**Kick-off: car remote key**

Dealers and locksmiths need a replacement for lost car keys: one key that turns the door and ignition locks, works the central locking by radio and satisfies the immobiliser. We supply it uncut; the locksmith cuts both edges. Plan for 300,000 a year.

**The car's side, fixed**
- Double-sided, edge-cut keyway, type NSN14. The blade section is 8.2 x 2.2 mm and the same after half a turn. Each face has a step 0.8 mm deep along one edge and a groove 0.6 mm deep. Gauge both depths on a lock before ordering cutters.
- 42 to 47 mm of blade free of the head.
- Radio at 433.92 MHz, range at least 10 m.
- The immobiliser's 125 kHz transponder, a wedge of 12 x 6 x 3 mm. It must work with a flat battery.

**In the hand**
- Four functions: lock, unlock, boot, panic. The thumb tells them apart unseen.
- Each clicks within 0.8 mm of travel, at 2 to 6 N, and survives a 30 N press. A flat surface pressing on the key in a pocket must not set one off.
- Turning a lock takes up to 1 N m. The joint of blade and head must not be what fails: prove it at 3 N m and at 200 N of pull.
- It hangs on a split ring of up to 3 mm wire and takes a 100 N pull there.
- At most 105 x 42 x 17 mm and 30 g.

**Life**
- Two years on one coin cell at 20 half-second presses a day. The owner changes the cell with nothing more than a small screwdriver.
- -20 to +60 °C, rain and wet pockets, drops of 1 m onto a hard floor.

We are a maker of small moulded and pressed parts. Our milling machines have one spindle, so they cut one face at a time.

**Design reasoning**

## What the brief comes down to

Three jobs share one head: a lever that turns a lock, a radio that must stay dry, and a transponder that needs no battery. The loads are 1 N m in use, 3 N m and 200 N on the blade's joint, 100 N at the ring and 30 N on any button.

The cell's duty is also fixed. With a circuit that sleeps at 1 µA and sends at 15 mA, a year takes 8.8 mAh asleep and 20 x 0.5 s x 15 mA x 365 / 3600 = 15 mAh sending, so 24 mAh in all.

## Choices that set the layout

| Choice | Taken | Weighed, and why it loses |
|---|---|---|
| Blade | fixed | Folding: 42 blade + 42 recess + about 10 pivot + 7 loop = 101 of 105 mm before any walls, and 3 N m must pass through a pivot |
| Blade's joint | root moulded into one shell | Clamped between two shells: 3 N m on root legs 10.5 mm apart pries them open with 290 N |
| Shell | plastic | Zinc: about 4,000 mm² x 1.5 mm = 6 cm³, or 40 g, and it screens the radio |
| Keeping dry | sealed inner module | Gasket round the head: the four button openings still need a membrane, whose rim can seal a module without a gasket of its own |
| Cell | CR1620, 75 mAh: 3.1 years | CR1220, about 38 mAh: 1.6 years. CR2032: 1.2 mm thicker, for life nobody asks for |
| Transponder | on edge beside the module | Flat in the stack: 15.1 + 3 = 18.1 mm, over the limit |

## Fitting the radio into the thickness

From the back, in mm: cover 2.0, tray floor and cell seat 1.2, cell 2.0, spring gap 0.7, board 0.8, switch 2.1, gap 0.5, membrane 0.5, lid deck 1.0, room for the buttons' flanges and travel 2.3, housing roof and face 2.0. That is 15.1 mm; the domed unlock button brings it to 15.3. The module narrows toward the nose, which leaves the transponder its place near the ignition lock's coil.

## Getting the torque past the electronics

The blade's root widens from 8.2 to 16.4 mm and sits in a solid nose block, so torque never enters the module.

- 3 N m: 3000 / 10.5 = 286 N on each leg, over about 22 mm², is 13 MPa mean bearing.
- 200 N pull: two shoulders of 4.1 x 2.2 mm give 11 MPa.

The root is forked, and the cover's screw threads into the plastic between its legs.

The weaker place is the grooved length. The thinnest web, between the groove on one face and the step on the other, is √(0.7² + 0.8²) = 1.06 mm. I estimate first yield of the uncut blank at 1.6 N m. The keyway fixes this section, so 3 N m is a proof load for the joint only.

## Four buttons that must click but not go off

Each cap slides in the housing's roof, held by a hidden flange. Its stem rests on a rubber pad of the membrane, above a tactile switch. The lightly pressed pad stands 0.3 mm clear of the switch, so tolerances do not hold the switch down. At 1.1 mm a bar under the cap lands on the module's lid, and a hard press goes through lid and tray into the cover.

No cap stands more than 0.4 mm above the head's crown, so as drawn a flat surface cannot push one as far as its click. Touch tells them apart: lock is large, with a dish and five dots; unlock is domed, boot hollow, and panic a long bar, also red.

## Opening for a new cell

The cover hinges on a bevelled heel at the rear, catches with two sloped hooks and closes with one 2 x 8 screw at the nose. Hooks alone would hold the seal's 40 N for years, plus 30 N from a thumb.

The module is held by four clips of its own. They squeeze the seal, 3.1 mm high with its bead, by 0.3 mm; the shell presses it 0.2 mm further, to 0.5 / 3.1 = 16 %, which unloads the clips.

The cover's floor is 2.0 mm thick because the switches sink with it. At 1.4 mm it would bow about 0.14 mm under the seal, and a button would click only at 0.91 mm. At 2.0 mm it is (2.0 / 1.4)³ = 2.9 times as stiff and gives about 0.06 mm, allowing for a seal that then pushes back harder.

## Pieces and how they are made

| Piece | Material | Process | What it asks of the shape |
|---|---|---|---|
| Blade | nickel silver, 2.2 | blank, mill, tumble | grooves run out on the cutter's radius; two set-ups on one spindle |
| Housing | PBT-GF30 | moulded round the blade | parting in the plane of blade and loop; 2° side draft; slides for two hook windows |
| Cover | PBT-GF30 | injection mould | slides under the hooks |
| Four buttons | ABS | injection mould | cored from below |
| Module lid | PC-ABS | injection mould | clip windows open upward, so no slides |
| Module tray | ABS | injection mould | parting under the barbs, so no slides |
| Membrane | silicone, 50 Shore A | compression mould | skin 0.5; flash at the flange's outer edge |
| Board | FR4, 0.8 | etch, place, reflow | support under the switches |
| Two cell contacts | 301 spring steel, 0.15 | progressive die, plate | bend radius 0.6, four thicknesses |

Nickel silver has no plating to lose when the locksmith cuts it, and it does not rust. At 300,000 a year, moulds and press tools are justified throughout. Milling takes 600,000 set-ups a year; how many machines that needs has to be worked out.

Bought: four switches of 2.4 N and 0.25 mm travel, the cell, the transponder and the screw. The antenna is a loop printed on the board; neither it nor the radio's components are drawn.

## Order of assembly

1. Mould the housing round the blade.
2. Solder switches and contacts to the board; load firmware and identity.
3. Drop the cell into the tray, plus side down. Add board and membrane, and snap on the lid.
4. With the housing face down, glue in the transponder, drop in the four buttons and lay the module on them.
5. Hook in the cover at 25°, swing it shut and drive the screw.
6. Test every button, the frequency and the transponder.

## Verdict on each target

| Target | Verdict |
|---|---|
| 105 x 42 x 17 mm | met: 94 x 37 x 15.3 |
| 30 g | met: 24 g |
| Free blade 42 to 47 mm | met: 44.4 |
| Keyway section | to be tested: gauge step and groove first |
| 1 N m in the lock | to be tested on cut blades, which yield below the blank's 1.6 N m; work out the deepest cut first, and change the alloy if it falls short |
| Joint 3 N m, 200 N | to be tested; 13 and 11 MPa mean bearing. The whole key does not pass 3 N m to a lock |
| Click within 0.8 mm | missed: about 0.77 as drawn, up to 0.83 once the cover gives under the seal |
| Click at 2 to 6 N | missed at the loose end of the tolerances: about 2.7 N nominal, but there a cap meets its stop first and needs 10 to 15 N |
| 30 N press | to be tested |
| No click from a flat surface | not shown: at most 0.4 mm of push against a click at about 0.77 as drawn, but the tight end of the tolerances has to be worked out |
| Told apart unseen | to be tested with users |
| 433.92 MHz, 10 m range | to be tested; the antenna's capacitors may need trimming on the first boards |
| Transponder with a flat battery | met: it has no link to the cell |
| Two years on a cell | to be tested; 3.1 by calculation |
| Cell change with a small screwdriver | not shown: one screw, then the module's four clips by fingernail, whose force has to be worked out |
| 3 mm ring | met: slot 4.7 mm at its middle and 12 wide; two turns of wire take 3 x 6 |
| 100 N at the ring | to be tested: about 60 MPa in the loop's bar, where the melt also knits, which can halve PBT-GF30's 130 or so. First thicken the bar or gate the knit out of it |
| Temperature, wet, drops | to be tested |

Before release, both misses at the buttons call for membrane pads that reach closer to the switches. How much closer has to be worked out: the tolerance chain from roof to switch, with what the cover still gives, must keep every click between the 0.4 mm a flat surface can push and the 0.8 mm allowed, and hold no switch down. The model still lacks the closer pads.

Also open:

- **Seal.** I would like 15 % squeeze at least. The cover bows under the seal's force and leaves an estimated 14 to 15 %. The narrow bead takes over half of that, so I expect it to seal, but a taller bead must restore the 15 %, with the cover's bow and the click recalculated.
- **Plus contact.** It presses the smallest permitted cell with about 0.56 N. Soldered 0.1 mm too far out, it falls to about 0.4 N, under the 0.5 N I want. The knee needs more bend, or the soldering a jig that holds the contact closer.
- **Hard drop on the buttons.** The cell may touch the plus contact's foot for an instant and reset the sleeping controller. The rolling counter is in non-volatile memory. The foot still needs insulation against this short; the model has none yet.

design.py (build123d, millimetres) builds the pieces and their assembly, and ends with product, the parts list, where each made piece names the folder of its shop programs. Its other words: bodies: what moves as one, the first standing still; joins: how the copies of a body hold; joints: a tree, each at 0 in the pose drawn; flexible: thin and springy; stops: copies that meet at the end of a range; order: each copy with the way it comes from, and how far; show: about six seconds of the product at work; bends: pressed aside as the other moves; yearly: how many are made in a year; spec: the ratings, loads, sizes and flows of such a product; turn: leaves its place by turning.

FILE: design.py
"""Car remote key: a fixed blade, a sealed four-button radio module and a transponder."""
from math import atan2, cos, degrees, radians, sin, sqrt, tan

from build123d import *

# The blade leaves the head at x = 0; heights are from the back of the key.
# An outline lists its corners (x, y, radius) on the +y side from nose to rear, then the bow of each side.

# Blade: hard-rolled blank for a double-sided edge-cut car keyway (NSN14 type), left uncut for the locksmith
BLADE_W, SHANK_L, TIP_ANGLE, TIP_R = 8.2, 39, 30, 1.7
BLADE_T, BLADE_Z, STEP_DEPTH, GROOVE_DEPTH = 2.2, 8.6, 0.8, 0.6  # the depths are estimates, to be gauged on the keyway
TIP_X = SHANK_L + BLADE_W / 2 / tan(radians(TIP_ANGLE)) - TIP_R
TIP_BEVEL_L, TIP_BEVEL, BLADE_EDGE_R = 1.5, 0.3, 0.25
CUTTER_D, RUNOUT_X = 40, 12.8
STEP_Y, GROOVE_Y, GROOVE_FLOOR, FLANK_ANGLE = 2, -1.3, 0.8, 55
ROOT, ROOT_R = [(-1.8, BLADE_W / 2), (-1.8, 6), (-4.2, 8.2), (-7.5, 8.2), (-7.5, 2.3), (-3, 2.3)], 0.8  # forked root
ROOT_HOLES, ROOT_HOLE_D = [(-4.8, 5), (-4.8, -5)], 1.8  # for the mould's pins, which also core the nose

# Shell
HEAD_T = 15.1
SHOULDER_Z, CROWN_R, CROWN_X = 11.6, 500, -20
BELT = [(-0.1, 6.4, 4), (-14.1, 18.8, 9.5), (-41.9, 14.9, 3.2)], [0.1, 0.3, 0.25, 0.8]  # the head's widest line
FACE = [(-4.9, 6.5, 3), (-18.2, 16.3, 10), (-41, 13.3, 2.2)], [0.1, 0.15, 0.25, 0.9]  # inside the bevel
ROOF = [(-4.5, 5.8, 2), (-16.4, 16, 8), (-40.1, 13, 1.5)], [0.1, 0.2, 0.3, 0.8]
FLOOR = [(-2.9, 5.4, 2), (-15, 16.3, 8), (-40.2, 13.3, 1.5)], [0.1, 0.2, 0.3, 0.8]
BACK = [(-2.4, 5.8, 3), (-15, 17.2, 9), (-41.3, 13.8, 2.6)], [0.1, 0.2, 0.25, 0.8]
HEAD_W = 2 * BELT[0][1][1]
SHOULDER_R, EDGE_R, SIDE_DRAFT = 1.2, 0.4, 2
WALL, RIB, PLAY, DRAFT, INSIDE_R = 1.5, 1, 0.1, 0.6, 0.25
FLOOR_Z, LAND_Z, SEAM_Z, COVE_Z, ROOF_Z = 2, 2, 3.4, 10.9, 13.1
LOOP = [(-41.3, 12.2, 0.8), (-48.2, 9.1, 3.2)], [0, 0, 1.2]
LOOP_SLOT = [(-40, 7.3, 0.8), (-46.8, 5.8, 1.6)], [0, 0, 0.6]
LOOP_T, LOOP_EDGE_R = 4.4, 0.6
RING_R, RING_GROOVE, RING_RIM, RING_Z, RING_DEPTH = 9.2, 0.45, 0.4, 14.9, 0.75
LINK_R, LINK_TAPER, LINK_Z = 5.2, 6, 14.7
MOUTH_Z, MOUTH_ANGLE = 14.4, 30
NOSE_X, RIB_Z, SIDE_RIB_X, REAR_RIB_Y = -8.6, 5, -27, 4  # block round the root, ribs round the module
HOOK_X, HOOK_Y, HOOK_W, HOOK_TOP, HOOK_REACH, HOOK_SLOPE = -40.2, 11.3, 2.2, 5.6, 0.7, 40  # sloped hooks draw the cover in
SILL_Z, WINDOW_W, WINDOW_H = 4.4, HOOK_W + 4 * PLAY, 1.5
HOOK_TIP_Z = SILL_Z + HOOK_REACH * tan(radians(HOOK_SLOPE))
HEEL_X, HEEL_ANGLE = -41.4, 25  # the cover hinges on and off about its bevelled heel
LIPS = [(-2, 4, 3, 2), (-16.5, 14, 8, 8), (-39.5, 13, 4, 5.6)]  # the cover's lip: x, y, length, width
LIP_INSET, LIP_LEAD = WALL + PLAY, 0.4
SCREW_X, SCREW_Z, SCREW_D, SCREW_L, SCREW_HEAD_D, SCREW_HEAD_H = -5.4, 3.6, 2, 8, 3.8, 1.66
PILOT_D, PILOT_DEPTH, CLEAR_D, SEAT_D = 1.8, 7.4, 2.4, 4.2

# Buttons
LOCK, UNLOCK, BOOT, PANIC = (-15.7, 0), (-27.2, 9), (-27.2, -9), (-36.6, 0)
LOCK_D, ROUND_D, PANIC_L, PANIC_W, CAP_GAP = 11, 8.9, 15, 4.7, 0.22
CAPS = {LOCK: (LOCK_D, LOCK_D), UNLOCK: (ROUND_D, ROUND_D), BOOT: (ROUND_D, ROUND_D), PANIC: (PANIC_W, PANIC_L)}
FLAT_H, DOME_H, CAP_EDGE_R = 2.8, 3.1, 0.4
DOME_R = {LOCK: 20, UNLOCK: 15}
LOCK_DISH_D, BOOT_DISH_D, DISH_DEPTH = 6.2, 7.8, 0.65
DOTS, DOT_D, DOT_CIRCLE_R = 5, 1, 4.4
FLANGE, FLANGE_T, CAP_WALL, CAP_CORE_H = 0.7, 0.9, 1, 1.1
CAP_Z = ROOF_Z - FLANGE_T
STEM_D, STEM_BORE, STOP_L, STOP_W, STROKE = 3, 1.1, 6.2, 1.1, 1.1  # a bar across the stem lands on the module's lid
KEY_HUB, KEY_Z, FORK_L, FORK_W = (UNLOCK[0], 0), 11.1, 2, 3.8  # ribs under the roof key the round caps by their forks
ROCKER_Y, ROCKER_H = 3, 0.45  # the panic bar is relieved toward its ends, so that it clicks when pressed at one
SWITCH_AT = {LOCK: LOCK, UNLOCK: UNLOCK, BOOT: BOOT, PANIC: (-36, 0)}  # the last stands 1 clear of the membrane's skirt

# Module
MODULE = [(-8.8, 4.2, 2.5), (-12, 7.1, 2.5), (-20.2, 7.1, 1.2), (-23.5, 15.3, 3), (-32.5, 14.1, 3), (-40.4, 6.8, 2.5)], [0] * 7
CASE_WALL, TRAY_WALL, RIM_T, CASE_CHAMFER, LID_Z, DECK_Z, PAD_HOLE_D = 1, 1.1, 1.05, 0.4, 9.3, 9.8, 4
DECK_TOP = DECK_Z + CASE_WALL
CLIP_SIDES = [(1, 0.47), (4, 0.47)]  # which side of the outline, and how far along it
CLIP_W, CLIP_T, CLIP_FOOT, CLIP_LEAD, CATCH_Z = 5.2, 1.1, 2.2, 0.3, 3.4
BARB_W, BARB, BARB_H, CLIP_WINDOW_W, TAB = 2, 0.55, 1.6, 2.8, 0.5
CLIP_SLACK = 0.2  # the shell squeezes the seal so much further than the clips do, and so unloads them
GUIDE_W, GUIDE_TOP = 1.2, LID_Z - 2 * PLAY  # posts lead the clips, centre the membrane and seat the lid under a hard press
BOARD_Z, BOARD_T, BOARD_INSET = 5.9, 0.8, TRAY_WALL + 0.15
TRAY_Z, BOARD_TOP = FLOOR_Z + CASE_WALL, BOARD_Z + BOARD_T
PINS, PIN_D, PIN_H, PIN_HOLE_D, POST_D = [(-12.5, 0), (-32.8, -8.2)], 1.2, 2.4, 1.4, 2.2
POCKET_D, POCKET_OUTER_D, POCKET_LEAD = 16.3, 18.7, 4  # the cell drops into this pocket
SEAL_T, BEAD_W, BEAD_H = 2.1, 0.5, 3.1
SKIRT_INSET, SKIRT_T, SKIN_T, PAD_D, PAD_T, PAD_PRESS = CASE_WALL + PLAY, 0.6, 0.5, 3.2, 1.4, 0.2
SKIN_Z = DECK_Z - SKIN_T
STEM_Z = SKIN_Z + PAD_T - PAD_PRESS  # the pad holds its cap up, and still stands 0.3 clear of its switch

# Bought parts and cell contacts
SWITCH_L, SWITCH_W, SWITCH_BODY_H, SWITCH_H, PLUNGER_D, CLICK = 4.7, 3.5, 1.5, 2.1, 2.2, 0.25
LEAD_L, LEAD_W, LEAD_T, LEAD_PITCH = 0.5, 0.7, 0.2, 1.7
SWITCH_TURN = {LOCK: 90, UNLOCK: 0, BOOT: 0, PANIC: 90}
CELL_X, CELL_Z, CELL_D, CELL_T, CELL_MINUS_D, CELL_STEP = -28.7, 3.2, 16, 2, 13, 0.2  # CR1620 to IEC 60086
POCKET_X = CELL_X - (POCKET_D - CELL_D) / 2
CHIP_X, CHIP_Y, CHIP_Z, CHIP_L, CHIP_W, CHIP_H, CHIP_WEDGE = -14.3, 11.2, 4.4, 12, 3, 6, 1.2
STRIP_T, BEND_R, FOOT = 0.15, 0.6, 2.5
TAIL_X, TAIL_L, TAIL_W, TAIL_HOLE_X, TAIL_HOLE_D = 3.5, 1.4, 0.8, 3.25, 1.4  # each contact's solder tail goes through the board
LEAF_X, LEAF_Y, LEAF_L, LEAF_TIP_L, LEAF_TIP_DROP, LEAF_FREE = -22.2, 2.2, 8, 0.8, 0.15, 14  # it presses near the cell's middle
LEAF_BOW_X, LEAF_BOW_R = 3.5, 55  # the leaf is one long bow, so that it springs back when a drop presses it flat
LEAF_RISE = BOARD_Z - CELL_Z - CELL_T - STRIP_T
MINUS_LINE = [(-FOOT, 0), (LEAF_BOW_X, 0), (LEAF_L, LEAF_RISE), (LEAF_L + LEAF_TIP_L, LEAF_RISE - LEAF_TIP_DROP)]
MINUS_RADII = [LEAF_BOW_R, BEND_R]
# The plus arm leans, so that it slides onto the cell's rim; bent in at its knee, it follows a CR1620 down to 15.7 x 1.8
PLUS_X, PLUS_Y, ARM_LEAN, ARM_REACH, ARM_W, ARM_L = CELL_X - 6.9, 5.5, 45, 3, 2.3, 8
ARM_ROOT_R, KNEE_L, KNEE_ANGLE, KNEE_FREE = 0.4, 3.1, 1.5, 8
ARM_LINE = [(0, 0), (KNEE_L, 0), (ARM_L, (ARM_L - KNEE_L) * tan(radians(KNEE_ANGLE)))]
PLUS_LINE = [(-FOOT, 0), (0, 0), (ARM_REACH * sin(radians(ARM_LEAN)), ARM_REACH * cos(radians(ARM_LEAN)))]
GAPS = [(-35.1, 3.7, 6.4, 11), (LEAF_X, LEAF_Y, 8, 3.3)]  # in the pocket's wall, for the contacts: x, y, length, width
TAIL_LINE = [(-FOOT, 0), (-TAIL_X, 0), (-TAIL_X, -TAIL_L)]
TAIL_HOLES = [(PLUS_X + TAIL_HOLE_X, PLUS_Y), (LEAF_X + TAIL_HOLE_X, LEAF_Y)]

ON_BASE, ON_WALL = (Align.CENTER, Align.CENTER, Align.MIN), (Align.CENTER, Align.MIN)


def level(z):
    return Plane.XY.offset(z)


def outline(shape, inset=0):
    """A figure with bowed sides and round corners, symmetric about the blade's axis."""
    half, bows = shape
    ring, corners = half + [(x, -y, r) for x, y, r in half[::-1]], []
    for k, (x, y, r) in enumerate(ring):
        at = Vector(x, y)
        come, go = (at - Vector(ring[k - 1][:2])).normalized(), (Vector(ring[(k + 1) % len(ring)][:2]) - at).normalized()
        inward = (come + go).rotate(Axis.Z, 90) / (1 + come.dot(go))
        corners.append((at + inward * inset, r - inset if come.cross(go).Z > 0 else r + inset))
    with BuildSketch() as figure:
        with BuildLine():
            for (a, _), (b, _), bow in zip(corners[-1:] + corners, corners, bows + bows[-2:0:-1]):
                SagittaArc(a, b, -bow) if bow else Line(a, b)
        make_face()
        for at, r in corners:
            fillet(figure.vertices().sort_by_distance(at)[0], r)
    return figure.sketch


def lofted(*sections):
    """A solid through sections given as (height, outline, inset)."""
    with BuildPart() as body:
        for z, shape, inset in sections:
            with BuildSketch(level(z)):
                add(outline(shape, inset))
        loft(ruled=True)
    return body.part


def rounded(room, end, radius=INSIDE_R):
    """A room with the edges of its floor (end 0) or roof (end -1) rounded."""
    return room.fillet(radius, room.faces().sort_by(Axis.Z)[end].edges())


def lean(z):
    """How far the shell's side stands in from its widest line at height z."""
    return abs(z - BLADE_Z) * tan(radians(SIDE_DRAFT))


def cap_outline(button, grow=0):
    w, l = (size + 2 * grow for size in CAPS[button])
    with BuildSketch() as figure:
        Circle(w / 2) if w == l else SlotOverall(l, w, rotation=90)
    return figure.sketch


def openings():
    with BuildSketch() as figure:
        for button in CAPS:
            with Locations(button):
                add(cap_outline(button, CAP_GAP))
    return figure.sketch


def key_strip(button, start, end, width):
    """A strip from a round cap toward the hub of the key ribs; start and end count from the cap's edge."""
    way, r = Vector(KEY_HUB) - Vector(button), CAPS[button][0] / 2
    with BuildSketch() as figure:
        with Locations(Location(way.normalized() * (r + start), degrees(atan2(way.Y, way.X)))):
            Rectangle(end - start, width, align=(Align.MIN, Align.CENTER))
    return figure.sketch


def chip_outline(grow=0):
    with BuildSketch() as figure:
        Rectangle(CHIP_L + 2 * grow, CHIP_W + 2 * grow)
        chamfer(figure.vertices().group_by(Axis.X)[-1].sort_by(Axis.Y)[-1], CHIP_WEDGE)
    return figure.sketch


def blade_blank():
    half = [(SHANK_L, BLADE_W / 2), *ROOT]
    with BuildSketch() as blank:
        Polygon((TIP_X + TIP_R, 0), *half, *[(x, -y) for x, y in half[::-1]], align=None)
        fillet(blank.vertices().sort_by(Axis.X)[-1], TIP_R)
        fillet(blank.vertices().filter_by_position(Axis.X, NOSE_X, 0), ROOT_R)
        with Locations(*ROOT_HOLES):
            Circle(ROOT_HOLE_D / 2, mode=Mode.SUBTRACT)
    return blank.sketch


def make_blade():
    face = BLADE_T / 2
    with BuildPart() as cuts:
        for y, width, depth, flank in ((STEP_Y, BLADE_W / 2, STEP_DEPTH, 0), (GROOVE_Y, GROOVE_FLOOR, GROOVE_DEPTH, 0),
                                       (GROOVE_Y + GROOVE_FLOOR, 2 * GROOVE_DEPTH, GROOVE_DEPTH, 90 - FLANK_ANGLE)):
            arbor = face - depth + CUTTER_D / 2
            with BuildSketch(Plane.XZ.offset(-y)):  # each groove runs out on the cutter's radius
                SlotCenterPoint((TIP_X, arbor), (RUNOUT_X, arbor), CUTTER_D)
            extrude(amount=width, dir=(0, 1, 0), taper=flank)
        with BuildSketch(Plane.XZ):
            with Locations((TIP_X, face)):
                Polygon((-TIP_BEVEL_L, 0), (TIP_BEVEL_L, -2 * TIP_BEVEL), (TIP_BEVEL_L, 0), align=None)
        extrude(amount=BLADE_W / 2, both=True)
    with BuildPart() as blade:
        extrude(blade_blank(), face, both=True)
        fillet(blade.faces().sort_by(Axis.Z)[-1].outer_wire().edges(), BLADE_EDGE_R)  # the die rolls this edge over
        add(cuts.part, mode=Mode.SUBTRACT)
        add(cuts.part, rotation=(180, 0, 0), mode=Mode.SUBTRACT)  # the back is the same after half a turn
    return blade.part


def housing_room(grow=0):
    return lofted((SEAM_Z, BELT, WALL - grow), (COVE_Z, BELT, WALL + PLAY - grow), (ROOF_Z, ROOF, -grow))


def housing_inside():
    """The room for module and transponder, with its nose block, ribs and screw hole."""
    with BuildPart() as room:
        add(rounded(housing_room(), -1, 2 * INSIDE_R))
        with BuildSketch(level(RIB_Z)):
            with Locations((SIDE_RIB_X, 0)):
                Rectangle(RIB, HEAD_W)
            with Locations((PANIC[0], REAR_RIB_Y), (PANIC[0], -REAR_RIB_Y)):
                Rectangle(PANIC_L, RIB)
            add(outline(MODULE, -2 * PLAY), mode=Mode.SUBTRACT)
            Rectangle(-2 * NOSE_X, HEAD_W)
            with Locations((CHIP_X, CHIP_Y - CHIP_W / 2 - RIB - PLAY)):  # partition and ribs of the transponder's pocket
                Rectangle(CHIP_L, RIB, align=(Align.CENTER, Align.MIN))
                Rectangle(RIB, CHIP_L, align=(Align.MIN, Align.MIN))
            with Locations((CHIP_X - CHIP_L / 2, CHIP_Y)):
                Rectangle(2 * RIB, CHIP_L, align=(Align.CENTER, Align.MIN))
        extrude(amount=HEAD_T - RIB_Z, taper=-DRAFT, mode=Mode.SUBTRACT)
        with BuildSketch(level(KEY_Z)):
            for button in LOCK, UNLOCK, BOOT:
                with Locations(button):
                    add(key_strip(button, FLANGE, (Vector(KEY_HUB) - Vector(button)).length - CAPS[button][0] / 2, RIB))
        extrude(amount=HEAD_T - KEY_Z, taper=-DRAFT, mode=Mode.SUBTRACT)
        with BuildSketch(level(CHIP_Z)):
            with Locations((CHIP_X, CHIP_Y)):
                add(chip_outline(2 * PLAY))
        extrude(amount=CHIP_H, taper=DRAFT)
        with BuildSketch(level(RIB_Z)):  # the screw forms its thread between the legs of the root
            with Locations((SCREW_X, 0)):
                Circle(PILOT_D / 2)
        extrude(amount=PILOT_DEPTH, taper=DRAFT)
        with Locations(*[(x, y, RIB_Z) for x, y in ROOT_HOLES]):  # stepped holes through the root
            Cylinder(ROOT_HOLE_D / 2 + 2 * PLAY, BLADE_Z - BLADE_T / 2 - RIB_Z, align=ON_BASE)
            Cylinder(ROOT_HOLE_D / 2, BLADE_Z + BLADE_T / 2 - RIB_Z, align=ON_BASE)
        with BuildSketch(level(BLADE_Z + BLADE_T / 2)):
            with Locations(*ROOT_HOLES):
                Circle(ROOT_HOLE_D / 2 - PLAY)
        extrude(amount=2 * WALL, taper=SIDE_DRAFT)
    return room.part


def key_loop():
    heights = BLADE_Z - LOOP_T / 2, BLADE_Z, BLADE_Z + LOOP_T / 2
    with BuildPart() as loop:
        add(lofted(*[(z, LOOP, lean(z)) for z in heights]))
        add(lofted(*[(z, LOOP_SLOT, -lean(z)) for z in heights]), mode=Mode.SUBTRACT)
        fillet(loop.edges().group_by(Axis.Z)[0] + loop.edges().group_by(Axis.Z)[-1], LOOP_EDGE_R)
    return loop.part


def housing_moulding():
    with BuildPart() as housing:
        add(lofted(*[(z, BELT, lean(z)) for z in (SEAM_Z, BLADE_Z, SHOULDER_Z)], (HEAD_T, FACE, 0)))
        with Locations((CROWN_X, 0, HEAD_T - CROWN_R)):
            Sphere(CROWN_R, rotation=(90, 0, 0), mode=Mode.INTERSECT)
        fillet(housing.edges().filter_by_position(Axis.Z, SHOULDER_Z - PLAY, SHOULDER_Z + PLAY), SHOULDER_R)
        fillet(housing.faces().filter_by(GeomType.SPHERE).edges(), EDGE_R)
        add(key_loop())
        add(housing_inside(), mode=Mode.SUBTRACT)
        link = Vector(LOCK) - Vector(UNLOCK)
        with BuildSketch(Plane((*UNLOCK, LINK_Z), x_dir=link, z_dir=(0, 0, 1))):  # recess from the unlock button to the ring
            Circle(LINK_R)
            Trapezoid(2 * LINK_R - PLAY, link.length, 90 - LINK_TAPER, rotation=-90, align=(Align.CENTER, Align.MIN))
            with Locations((link.length, 0)):
                Circle(RING_R - RING_GROOVE / 2, mode=Mode.SUBTRACT)
        extrude(amount=RIB, mode=Mode.SUBTRACT)
        rim, low = RING_R - RING_GROOVE, RING_Z - RING_DEPTH
        with BuildSketch(Plane.XZ):  # dished ring with its rim and groove
            with Locations(LOCK):
                Polygon((0, low), (LOCK_D / 2, low), (rim - RING_RIM, RING_Z), (rim, RING_Z), (rim + PLAY, RING_Z - RING_GROOVE),
                        (RING_R - PLAY, RING_Z - RING_GROOVE), (RING_R + PLAY, HEAD_T + PLAY), (0, HEAD_T + PLAY), align=None)
        revolve(axis=Axis((*LOCK, 0), (0, 0, 1)), mode=Mode.SUBTRACT)
        with BuildSketch(level(ROOF_Z)):
            add(openings())
        extrude(amount=MOUTH_Z - ROOF_Z, mode=Mode.SUBTRACT)
        with BuildSketch(level(MOUTH_Z)):
            add(openings())
        extrude(amount=HEAD_T - MOUTH_Z, taper=-MOUTH_ANGLE, mode=Mode.SUBTRACT)
        with Locations((HOOK_X, HOOK_Y, SILL_Z), (HOOK_X, -HOOK_Y, SILL_Z)):  # windows for the hooks
            Box(2 * WALL, WINDOW_W, WINDOW_H, align=(Align.MAX, Align.CENTER, Align.MIN), mode=Mode.SUBTRACT)
    return housing.part


def make_housing():
    with BuildPart() as housing:
        add(housing_moulding())
        with Locations((0, 0, BLADE_Z)):
            add(make_blade(), mode=Mode.SUBTRACT)
    return housing.part


def lips(places, *face):
    """Lengths of the cover's lip at places (x, y, length, width), on both sides; its outer face rises through (height, inset)."""
    with BuildPart() as lip:
        add(lofted(*[(z, BELT, inset) for z, inset in ((FLOOR_Z, LIP_INSET), *face)]))
        add(lofted((FLOOR_Z, BELT, LIP_INSET + RIB + PLAY), (HOOK_TOP, BELT, LIP_INSET + RIB)), mode=Mode.SUBTRACT)
        with BuildSketch():
            for x, y, length, width in places:
                with Locations((x, y), (x, -y)):
                    Rectangle(length, width)
        extrude(amount=HEAD_T, mode=Mode.INTERSECT)
    return lip.part


def heel_bevel():
    with BuildPart() as bevel:
        with BuildSketch(Plane.XZ):
            with Locations((HEEL_X, SEAM_Z)):
                Polygon((0, 0), (-WALL, 0), (-WALL, -WALL * tan(radians(HEEL_ANGLE))), align=None)
        extrude(amount=HEAD_W / 2, both=True)
    return bevel.part

def make_cover():
    with BuildPart() as cover:
        add(lofted((0, BACK, 0), *[(z, BELT, lean(z)) for z in (LAND_Z, SEAM_Z)]))
        fillet(cover.faces().sort_by(Axis.Z)[0].edges(), SHOULDER_R)
        add(rounded(lofted((FLOOR_Z, FLOOR, 0), (SEAM_Z, BELT, WALL + 1.5 * PLAY)), 0), mode=Mode.SUBTRACT)
        add(heel_bevel(), mode=Mode.SUBTRACT)
        add(lips(LIPS, (SEAM_Z + 2 * PLAY, LIP_INSET), (SILL_Z, LIP_INSET + LIP_LEAD)))
        add(lips([(HOOK_X, HOOK_Y, 2 * WALL, HOOK_W)], (SILL_Z - PLAY / 2, LIP_INSET), (HOOK_TIP_Z, WALL - HOOK_REACH),
                 (HOOK_TOP, WALL - HOOK_REACH + PLAY)))
        with Locations((CHIP_X - RIB, CHIP_Y, FLOOR_Z)):  # backs the transponder in its pocket
            Box(CHIP_L / 2, CHIP_W / 2, CHIP_Z - PLAY - FLOOR_Z, align=ON_BASE)
        for z, d, height, mode in ((FLOOR_Z, SEAT_D + 2 * RIB, RIB_Z - FLOOR_Z, Mode.ADD), (0, SEAT_D, SCREW_Z, Mode.SUBTRACT),
                                   (SCREW_Z, CLEAR_D, RIB_Z - SCREW_Z, Mode.SUBTRACT)):
            with BuildSketch(level(z)):
                with Locations((SCREW_X, 0)):
                    Circle(d / 2)
            extrude(amount=height, taper=DRAFT, mode=mode)
    return cover.part

def cap(button, height):
    """A hollow cap. Its flange stops under the roof, its stem presses the membrane's pad, and its stop bar lands on the module's lid."""
    stem, stop_z = Vector(SWITCH_AT[button]) - Vector(button), DECK_TOP + STROKE - CAP_Z
    with BuildPart() as body:
        with BuildSketch():
            add(cap_outline(button, FLANGE))
            with Locations(-Vector(button)):
                add(outline(MODULE, RIM_T + 2.5 * PLAY), mode=Mode.INTERSECT)
        extrude(amount=FLANGE_T)
        if button != PANIC:
            with BuildSketch(level(stop_z)):
                add(key_strip(button, -CAP_WALL / 2, FORK_L, FORK_W))
            extrude(amount=FLANGE_T - stop_z)
            extrude(key_strip(button, FLANGE - 3 * PLAY, FORK_L, RIB + 4 * PLAY), FLANGE_T, both=True, mode=Mode.SUBTRACT)
        extrude(cap_outline(button), height, taper=DRAFT)
        add(rounded(extrude(cap_outline(button, -CAP_WALL), CAP_CORE_H, taper=DRAFT, mode=Mode.PRIVATE), -1), mode=Mode.SUBTRACT)
        Box(CAPS[button][0] - CAP_WALL, STOP_W, CAP_CORE_H, align=ON_BASE)
        with Locations(stem + (0, 0, stop_z)):
            Box(STOP_L, STOP_W, FLANGE_T - stop_z, align=ON_BASE)
        with Locations(stem + (0, 0, STEM_Z - CAP_Z)):
            Cylinder(STEM_D / 2, CAP_Z + CAP_CORE_H - STEM_Z, align=ON_BASE)
            Cylinder(STEM_BORE / 2, CAP_Z + CAP_CORE_H - STEM_Z, align=ON_BASE, mode=Mode.SUBTRACT)
        fillet(body.faces().sort_by(Axis.Z)[0].edges(), INSIDE_R)
    return body.part


def domed_cap(button):
    with BuildPart() as body:
        add(cap(button, DOME_H + PLAY))
        with Locations((0, 0, DOME_H - DOME_R[button])):
            Sphere(DOME_R[button], mode=Mode.INTERSECT)
        fillet(body.faces().filter_by(GeomType.SPHERE).edges().filter_by_position(Axis.Z, 0, DOME_H).sort_by(Edge.length)[-1], CAP_EDGE_R)
    return body.part


def flat_cap(button):
    with BuildPart() as body:
        add(cap(button, FLAT_H))
        fillet(body.faces().sort_by(Axis.Z)[-1].edges(), CAP_EDGE_R)
    return body.part


def dome_height(r):
    return DOME_H - DOME_R[LOCK] + sqrt(DOME_R[LOCK]**2 - r**2)


def dish(d, rim_z):
    """The ball that hollows a dish d across at height rim_z."""
    r = (d**2 / 4 + DISH_DEPTH**2) / (2 * DISH_DEPTH)
    with BuildPart() as ball:
        with Locations((0, 0, rim_z - DISH_DEPTH + r)):
            Sphere(r)
    return ball.part


def make_lock_button():
    with BuildPart() as button:
        add(domed_cap(LOCK))
        add(dish(LOCK_DISH_D, dome_height(LOCK_DISH_D / 2)), mode=Mode.SUBTRACT)
        with Locations((0, 0, dome_height(DOT_CIRCLE_R) - DOT_D / 6)):
            with PolarLocations(DOT_CIRCLE_R, DOTS):
                Sphere(DOT_D / 2)
    return button.part


def make_unlock_button():
    return domed_cap(UNLOCK)


def make_boot_button():
    with BuildPart() as button:
        add(flat_cap(BOOT))
        add(dish(BOOT_DISH_D, FLAT_H), mode=Mode.SUBTRACT)
    return button.part


def make_panic_button():
    with BuildPart() as button:
        add(flat_cap(PANIC))
        with BuildSketch(Plane.YZ):
            Polygon((ROCKER_Y, 0), (PANIC_L / 2 + RIB, 0), (PANIC_L / 2 + RIB, ROCKER_H), align=None)
            mirror(about=Plane.YZ)
        extrude(amount=PANIC_W, both=True, mode=Mode.SUBTRACT)
    return button.part


def module_prism(z0, z1, inset=0, draft=DRAFT):
    """The module's outline, drawn from z0 to z1 with draft."""
    return lofted((z0, MODULE, inset), (z1, MODULE, inset + abs(z1 - z0) * tan(radians(draft))))


def clip_places(z):
    """Where the four clips lie on the module's wall, each with its y axis pointing outward."""
    places = []
    for k, along in CLIP_SIDES:
        a, b = (Vector(corner[:2]) for corner in MODULE[0][k:k + 2])
        at, turn = a + (b - a) * along, degrees(atan2(a.Y - b.Y, a.X - b.X))
        places += [Location((at.X, at.Y, z), turn), Location((at.X, -at.Y, z), 180 - turn)]
    return places


def clip_window(inner=0):
    """A clip's window is open upward, so the mould needs no slides."""
    with BuildPart() as window:
        with BuildSketch(level(CATCH_Z - CLIP_SLACK)):
            with Locations((0, inner)):
                Rectangle(CLIP_WINDOW_W, 3 * CLIP_T, align=ON_WALL)
        extrude(amount=DECK_TOP, taper=-DRAFT)
    return window.part


def clip():
    """A clip hangs from a lug that overhangs the tray's posts; its bevelled foot leads it on, and a fingernail lifts it by its tab."""
    with BuildPart() as body:
        with BuildSketch(level(LID_Z)):
            with Locations((0, PLAY)):
                Rectangle(CLIP_W, CLIP_T, align=ON_WALL)
        extrude(amount=LID_Z - CLIP_FOOT, dir=(0, 0, -1), taper=DRAFT)
        chamfer(body.faces().sort_by(Axis.Z)[0].edges().sort_by(Axis.Y)[:3], CLIP_LEAD)
        with BuildSketch(level(LID_Z)):
            with Locations((0, -CASE_WALL / 2)):
                Rectangle(CLIP_W + 2 * (PLAY + GUIDE_W), CASE_WALL / 2 + PLAY + CLIP_T, align=ON_WALL)
        extrude(amount=DECK_TOP - LID_Z, taper=DRAFT)
        fillet(body.edges().filter_by_position(Axis.Z, LID_Z - PLAY, LID_Z + PLAY).filter_by(Axis.X).sort_by(Axis.Y)[1], INSIDE_R)
        add(clip_window(-CASE_WALL), mode=Mode.SUBTRACT)
        with Locations((0, PLAY + CLIP_T, CLIP_FOOT)):
            Box(CLIP_WINDOW_W, 2 * TAB, CATCH_Z - CLIP_SLACK - CLIP_FOOT, align=ON_BASE)
    return body.part


def catch():
    """A barb between two guide posts."""
    with BuildPart() as body:
        for inner, top in (-CASE_WALL / 2, BOARD_TOP), (PLAY, GUIDE_TOP):
            with BuildSketch(level(CATCH_Z)):
                with Locations((0, inner)):
                    with GridLocations(CLIP_W + 2 * PLAY + GUIDE_W, 0, 2, 1):
                        Rectangle(GUIDE_W, PLAY + CLIP_T - inner, align=ON_WALL)
            extrude(amount=top - CATCH_Z, taper=DRAFT)
        chamfer(body.edges().group_by(Axis.Z)[-1].filter_by(Axis.Y).sort_by(Axis.X)[1:3], CLIP_LEAD)
        with BuildSketch(Plane.YZ):
            with Locations((0, CATCH_Z)):
                Polygon((-PLAY, 0), (BARB, 0), (BARB, 3 * PLAY), (-PLAY, BARB_H), align=None)
        extrude(amount=BARB_W / 2, both=True)
    return body.part


def make_module_lid():
    with BuildPart() as lid:
        with Locations(*clip_places(0)):
            add(clip())
        add(module_prism(LID_Z, ROOF_Z))  # its rim bears on the housing's roof
        add(rounded(module_prism(LID_Z, DECK_Z, CASE_WALL), -1), mode=Mode.SUBTRACT)
        add(rounded(module_prism(ROOF_Z, DECK_TOP, RIM_T), 0), mode=Mode.SUBTRACT)
        chamfer(lid.faces().sort_by(Axis.Z)[-1].edges(), INSIDE_R)
        with Locations(*[(x, y, DECK_TOP) for x, y in SWITCH_AT.values()]):
            Hole(PAD_HOLE_D / 2, CASE_WALL)
    return lid.part


def make_module_tray():
    with BuildPart() as tray:
        add([module_prism(CATCH_Z, z) for z in (FLOOR_Z, BOARD_TOP)])
        chamfer(tray.faces().sort_by(Axis.Z)[0].edges(), CASE_CHAMFER)
        with Locations(*clip_places(0)):
            add(catch())
        add(rounded(module_prism(BOARD_TOP, TRAY_Z, TRAY_WALL), 0), mode=Mode.SUBTRACT)
        with BuildSketch(level(TRAY_Z)):  # the cell's pocket, a rib and two posts carry the board under its switches
            Rectangle(-2 * MODULE[0][-1][0], TRAY_WALL)
            add(outline(MODULE, TRAY_WALL / 2), mode=Mode.INTERSECT)
            with Locations((POCKET_X, 0)):
                Circle(POCKET_OUTER_D / 2)
            for x, y, length, width in GAPS:
                with Locations((x, y)):
                    Rectangle(length, width, mode=Mode.SUBTRACT)
            with Locations(*PINS):
                Circle(POST_D / 2)
        extrude(amount=BOARD_Z - TRAY_Z)
        with BuildSketch(level(CELL_Z)):
            with Locations((POCKET_X, 0)):
                Circle(POCKET_D / 2)
        extrude(amount=BOARD_Z - CELL_Z, taper=-POCKET_LEAD, mode=Mode.SUBTRACT)
        with Locations(*[(x, y, BOARD_Z) for x, y in PINS]):  # they find the board before its contacts touch the cell
            Cylinder(PIN_D / 2, PIN_H, align=ON_BASE)
        chamfer(tray.edges().filter_by(GeomType.CIRCLE).group_by(Axis.Z)[-1], INSIDE_R)
    return tray.part


def make_membrane():
    with BuildPart() as membrane:
        with BuildSketch(level(BOARD_TOP)):  # the skirt stands on the board's edge
            add(outline(MODULE, SKIRT_INSET))
        extrude(amount=DECK_Z - BOARD_TOP)
        fillet(membrane.faces().sort_by(Axis.Z)[-1].edges(), INSIDE_R)
        with BuildSketch(level(BOARD_TOP)):
            add(outline(MODULE, PLAY))
        extrude(amount=SEAL_T)
        with BuildSketch(level(BOARD_TOP)):  # sealing bead under the lid's wall
            add(outline(MODULE, (CASE_WALL - BEAD_W) / 2))
            add(outline(MODULE, (CASE_WALL + BEAD_W) / 2), mode=Mode.SUBTRACT)
        extrude(amount=BEAD_H)
        with BuildSketch(level(BOARD_TOP)):
            add(outline(MODULE, SKIRT_INSET + SKIRT_T))
        add(rounded(extrude(amount=SKIN_Z - BOARD_TOP, mode=Mode.PRIVATE), -1), mode=Mode.SUBTRACT)
        with Locations(*[(x, y, SKIN_Z) for x, y in SWITCH_AT.values()]):  # the pads take up tolerances and overtravel
            Cylinder(PAD_D / 2, PAD_T, align=ON_BASE)
    return membrane.part


def make_board():
    with BuildPart() as board:
        with BuildSketch():
            add(outline(MODULE, BOARD_INSET))
            with Locations(*PINS):
                Circle(PIN_HOLE_D / 2, mode=Mode.SUBTRACT)
            with Locations(*TAIL_HOLES):
                Circle(TAIL_HOLE_D / 2, mode=Mode.SUBTRACT)
        extrude(amount=BOARD_T)
    return board.part


def bent_strip(line, radii):
    """A contact's strip along a middle line of (x, z) points, with the inside radius of each bend, and its solder tail."""
    with BuildPart() as strip:
        for points, bends, width in (line, radii, FOOT), (TAIL_LINE, [BEND_R], TAIL_W):
            with BuildSketch(Plane.XZ):
                with BuildLine():
                    FilletPolyline(*[(x, z + STRIP_T / 2) for x, z in points], radius=[r + STRIP_T / 2 for r in bends])
                trace(line_width=STRIP_T)
            extrude(amount=width / 2, both=True)
    return strip.part


def make_minus_contact():
    return bent_strip(MINUS_LINE, MINUS_RADII)


def make_plus_contact():
    arm = Plane(Location((0, FOOT / 2, STRIP_T / 2), (0, ARM_LEAN, 0))).offset(ARM_REACH - ARM_W)
    with BuildPart() as contact:
        add(bent_strip(PLUS_LINE, [BEND_R]))
        with BuildSketch(arm):
            with BuildLine():
                FilletPolyline(*[(-inward, -along) for along, inward in ARM_LINE], radius=BEND_R + STRIP_T / 2)
            trace(line_width=STRIP_T)
        extrude(amount=ARM_W)
        fillet(contact.edges().sort_by_distance(arm.from_local_coords((0, -FOOT)))[0], ARM_ROOT_R)
    return contact.part


def make_switch():
    with BuildPart() as switch:
        Box(SWITCH_L, SWITCH_W, SWITCH_BODY_H, align=ON_BASE)
        with GridLocations(SWITCH_L + LEAD_L, LEAD_PITCH, 2, 2):
            Box(LEAD_L, LEAD_W, LEAD_T, align=ON_BASE)
        with Locations((0, 0, SWITCH_BODY_H)):
            Hole((PLUNGER_D + PLAY) / 2, SWITCH_BODY_H / 2)
    return switch.part


def make_switch_plunger():
    with BuildPart() as plunger:
        with Locations((0, 0, SWITCH_BODY_H / 2 + CLICK)):
            Cylinder(PLUNGER_D / 2, SWITCH_H - SWITCH_BODY_H / 2 - CLICK, align=ON_BASE)
    return plunger.part


def make_cell():
    with BuildPart() as cell:
        Cylinder(CELL_D / 2, CELL_T - CELL_STEP, align=ON_BASE)
        fillet(cell.faces().sort_by(Axis.Z)[-1].edges(), EDGE_R)
        Cylinder(CELL_MINUS_D / 2, CELL_T, align=ON_BASE)
    return cell.part


def make_transponder():
    with BuildPart() as chip:
        extrude(chip_outline(), CHIP_H)
    return chip.part


def make_screw():
    with BuildPart() as screw:
        Cylinder(SCREW_HEAD_D / 2, SCREW_HEAD_H, align=ON_BASE)
        fillet(screw.faces().sort_by(Axis.Z)[-1].edges(), SCREW_HEAD_H / 2)
        with BuildSketch(level(SCREW_HEAD_H)):
            for turn in 0, 90:
                Rectangle(SCREW_D, SCREW_D / 4, rotation=turn)
        extrude(amount=-SCREW_D / 2, mode=Mode.SUBTRACT)
        Cylinder(SCREW_D / 2, SCREW_L, align=(Align.CENTER, Align.CENTER, Align.MAX))
        chamfer(screw.faces().sort_by(Axis.Z)[0].edges(), SCREW_D / 3)
    return screw.part


if __name__ == "__main__":
    switch, plunger = make_switch(), make_switch_plunger()
    switch_places = [Location((*SWITCH_AT[button], BOARD_TOP), turn) for button, turn in SWITCH_TURN.items()]
    assembly = Compound(children=[
        Location() * make_housing(),  # Housing-1
        Location((0, 0, BLADE_Z)) * make_blade(),  # Blade-1
        Location() * make_cover(),  # Cover-1
        Location((SCREW_X, 0, SCREW_Z), (180, 0, 0)) * make_screw(),  # Screw-1
        Location((CHIP_X, CHIP_Y, CHIP_Z)) * make_transponder(),  # Transponder-1
        Location((*LOCK, CAP_Z)) * make_lock_button(),  # Lock button-1
        Location((*UNLOCK, CAP_Z)) * make_unlock_button(),  # Unlock button-1
        Location((*BOOT, CAP_Z)) * make_boot_button(),  # Boot button-1
        Location((*PANIC, CAP_Z)) * make_panic_button(),  # Panic button-1
        Location() * make_module_lid(),  # Module lid-1
        Location() * make_membrane(),  # Membrane-1
        Location() * make_module_tray(),  # Module tray-1
        Location((0, 0, BOARD_Z)) * make_board(),  # Board-1
        *[place * switch for place in switch_places],  # Switch
        *[place * plunger for place in switch_places],  # Switch plunger
        Location((LEAF_X, LEAF_Y, BOARD_Z), (0, 180, 0)) * make_minus_contact(),  # Minus contact-1
        Location((PLUS_X, PLUS_Y, BOARD_Z), (0, 180, 0)) * make_plus_contact(),  # Plus contact-1
        Location((CELL_X, 0, CELL_Z)) * make_cell(),  # Cell-1
    ])

KEYS = {"lock": LOCK, "unlock": UNLOCK, "boot": BOOT, "panic": PANIC}
CAP_OF = {key: f"{key.title()} button-1" for key in KEYS}
SWITCH_OF = {key: (f"Switch-{n}", f"Switch plunger-{n}") for n, key in enumerate(KEYS, 1)}
PULL_N, THUMB_N, KEY_RING_N, SWITCH_N = 200, 30, 100, 2.4
ROOT_NMM, LOCK_NMM, LOCK_GRIP_X = 3000, 1000, 25
TACTILE = f"tactile switch {SWITCH_L} x {SWITCH_W} x {SWITCH_H}, {SWITCH_N} N, {CLICK} travel, 12 V 20 mA"
BLACK, UP, DOWN = "#1e2322 plastic", [0, 0, 1], [0, 0, -1]

product = {
    "name": "Car remote key",
    "yearly": 300000,
    "pieces": {
        "Housing": {"folder": "housing", "material": "PBT-GF30", "finish": BLACK},
        "Blade": {"folder": "blade", "material": "nickel silver", "finish": "nickel silver"},
        "Cover": {"folder": "cover", "material": "PBT-GF30", "finish": BLACK},
        "Lock button": {"folder": "lock_button", "material": "ABS", "finish": BLACK},
        "Unlock button": {"folder": "unlock_button", "material": "ABS", "finish": BLACK},
        "Boot button": {"folder": "boot_button", "material": "ABS", "finish": BLACK},
        "Panic button": {"folder": "panic_button", "material": "ABS", "finish": "#c4281e plastic"},
        "Module lid": {"folder": "module_lid", "material": "PC-ABS", "finish": BLACK},
        "Module tray": {"folder": "module_tray", "material": "ABS", "finish": BLACK},
        "Membrane": {"folder": "membrane", "material": "silicone", "finish": "grey rubber"},
        "Board": {"folder": "board", "material": "FR4"},
        "Minus contact": {"folder": "minus_contact", "material": "stainless spring steel 301", "finish": "gold", "flexible": True},
        "Plus contact": {"folder": "plus_contact", "material": "stainless spring steel 301", "finish": "gold", "flexible": True},
        "Switch": {"bought": TACTILE, "finish": "stainless steel", "grams": 0.06},
        "Switch plunger": {"bought": TACTILE, "finish": "white plastic", "grams": 0.01},
        "Cell": {"bought": "lithium coin cell CR1620 3 V 75 mAh", "finish": "stainless steel", "grams": 1.3},
        "Transponder": {"bought": "immobiliser transponder 125 kHz, wedge 12 x 6 x 3", "finish": "black plastic", "grams": 0.5},
        "Screw": {"bought": f"TAPPING {SCREW_D}x{SCREW_L}"},
    },
    # A cap pushes its plunger through the membrane's pad; the switch's dome and the rubber push both back
    "bodies": {"key": ["Housing-1"], **{key: [CAP_OF[key]] for key in KEYS}, **{f"{key} switch": [SWITCH_OF[key][1]] for key in KEYS}},
    "joins": [
        ["Housing-1", "Blade-1", "overmould"],
        ["Transponder-1", "Housing-1", "glue"],
        ["Module tray-1", "Module lid-1", "snap"],
        *[[part, "Board-1", "solder"] for part in ("Minus contact-1", "Plus contact-1", *(SWITCH_OF[key][0] for key in KEYS))],
    ],
    "joints": [{"name": name, "type": "slide", "on": "key", "moves": name, "at": [*SWITCH_AT[at], CAP_Z], "axis": DOWN, "range": [0, travel]}
               for key, at in KEYS.items() for name, travel in ((key, STROKE), (f"{key} switch", CLICK))],
    "stops": [stop for key in KEYS for stop in ({"joint": key, "at": 0, "between": [CAP_OF[key], "Housing-1"]},
                                                {"joint": key, "at": STROKE, "between": [CAP_OF[key], "Module lid-1"]},
                                                {"joint": f"{key} switch", "at": CLICK, "between": list(SWITCH_OF[key])})],
    "bends": [["Membrane-1", CAP_OF[key]] for key in KEYS],

    "order": [
        {"group": "radio", "steps": [
            {"put": ["Board-1"]},
            *[{"put": list(SWITCH_OF[key]), "from": UP, "travel": 5} for key in KEYS],
            {"put": ["Minus contact-1"], "from": DOWN, "travel": 5},
            {"put": ["Plus contact-1"], "from": DOWN, "travel": 5}]},
        {"group": "module", "steps": [
            {"put": ["Module tray-1"]},
            *[{"put": [part], "from": UP, "travel": 12} for part in ("Cell-1", "@radio", "Membrane-1", "Module lid-1")]]},
        {"put": ["Blade-1"]},
        {"put": ["Housing-1"], "from": [-1, 0, 0], "travel": 10},  # it is moulded round the blade, not pushed on
        {"put": ["Transponder-1"], "from": DOWN, "travel": 12},  # from here on the housing lies face down
        {"put": list(CAP_OF.values()), "from": DOWN, "travel": 16},
        {"put": ["@module"], "from": DOWN, "travel": 16},
        {"put": ["Cover-1"], "turn": {"at": [HEEL_X, 0, SEAM_Z], "axis": [0, 1, 0], "angle": HEEL_ANGLE},
         "path": [[HOOK_REACH, 0, -2 * HOOK_REACH], [0, 0, -10]]},
        {"put": ["Screw-1"], "from": DOWN, "travel": 12},
    ],
    "show": [{"move": {key: down * STROKE, f"{key} switch": down * CLICK}, "seconds": 0.75} for key in KEYS for down in (1, 0)],
    "spec": {
        "size": [94, 37, HEAD_T], "grams": 24, "volts": 3,
        "work": [{"drive": key, "by": "finger", "out": key, "travel": STROKE, "newtons": SWITCH_N} for key in KEYS],
        "loads": [{"on": "Blade-1", "newtons": PULL_N, "way": [1, 0, 0], "at": [RUNOUT_X, 0, BLADE_Z]},
                  {"on": "Housing-1", "newtons": KEY_RING_N, "way": [-1, 0, 0], "at": [LOOP_SLOT[0][1][0] - LOOP_SLOT[1][2], 0, BLADE_Z]},
                  # Two torques, each a pair of forces: the key's rating, where the lock grips the grooves, and the proof of the root's joint
                  *[{"on": "Blade-1", "newtons": round(torque / BLADE_W), "way": [0, 0, side], "at": [x, side * BLADE_W / 2, BLADE_Z]}
                    for torque, x in ((LOCK_NMM, LOCK_GRIP_X), (ROOT_NMM, BLADE_T)) for side in (1, -1)],
                  *[{"joint": key, "newtons": THUMB_N} for key in KEYS]],
    },
}
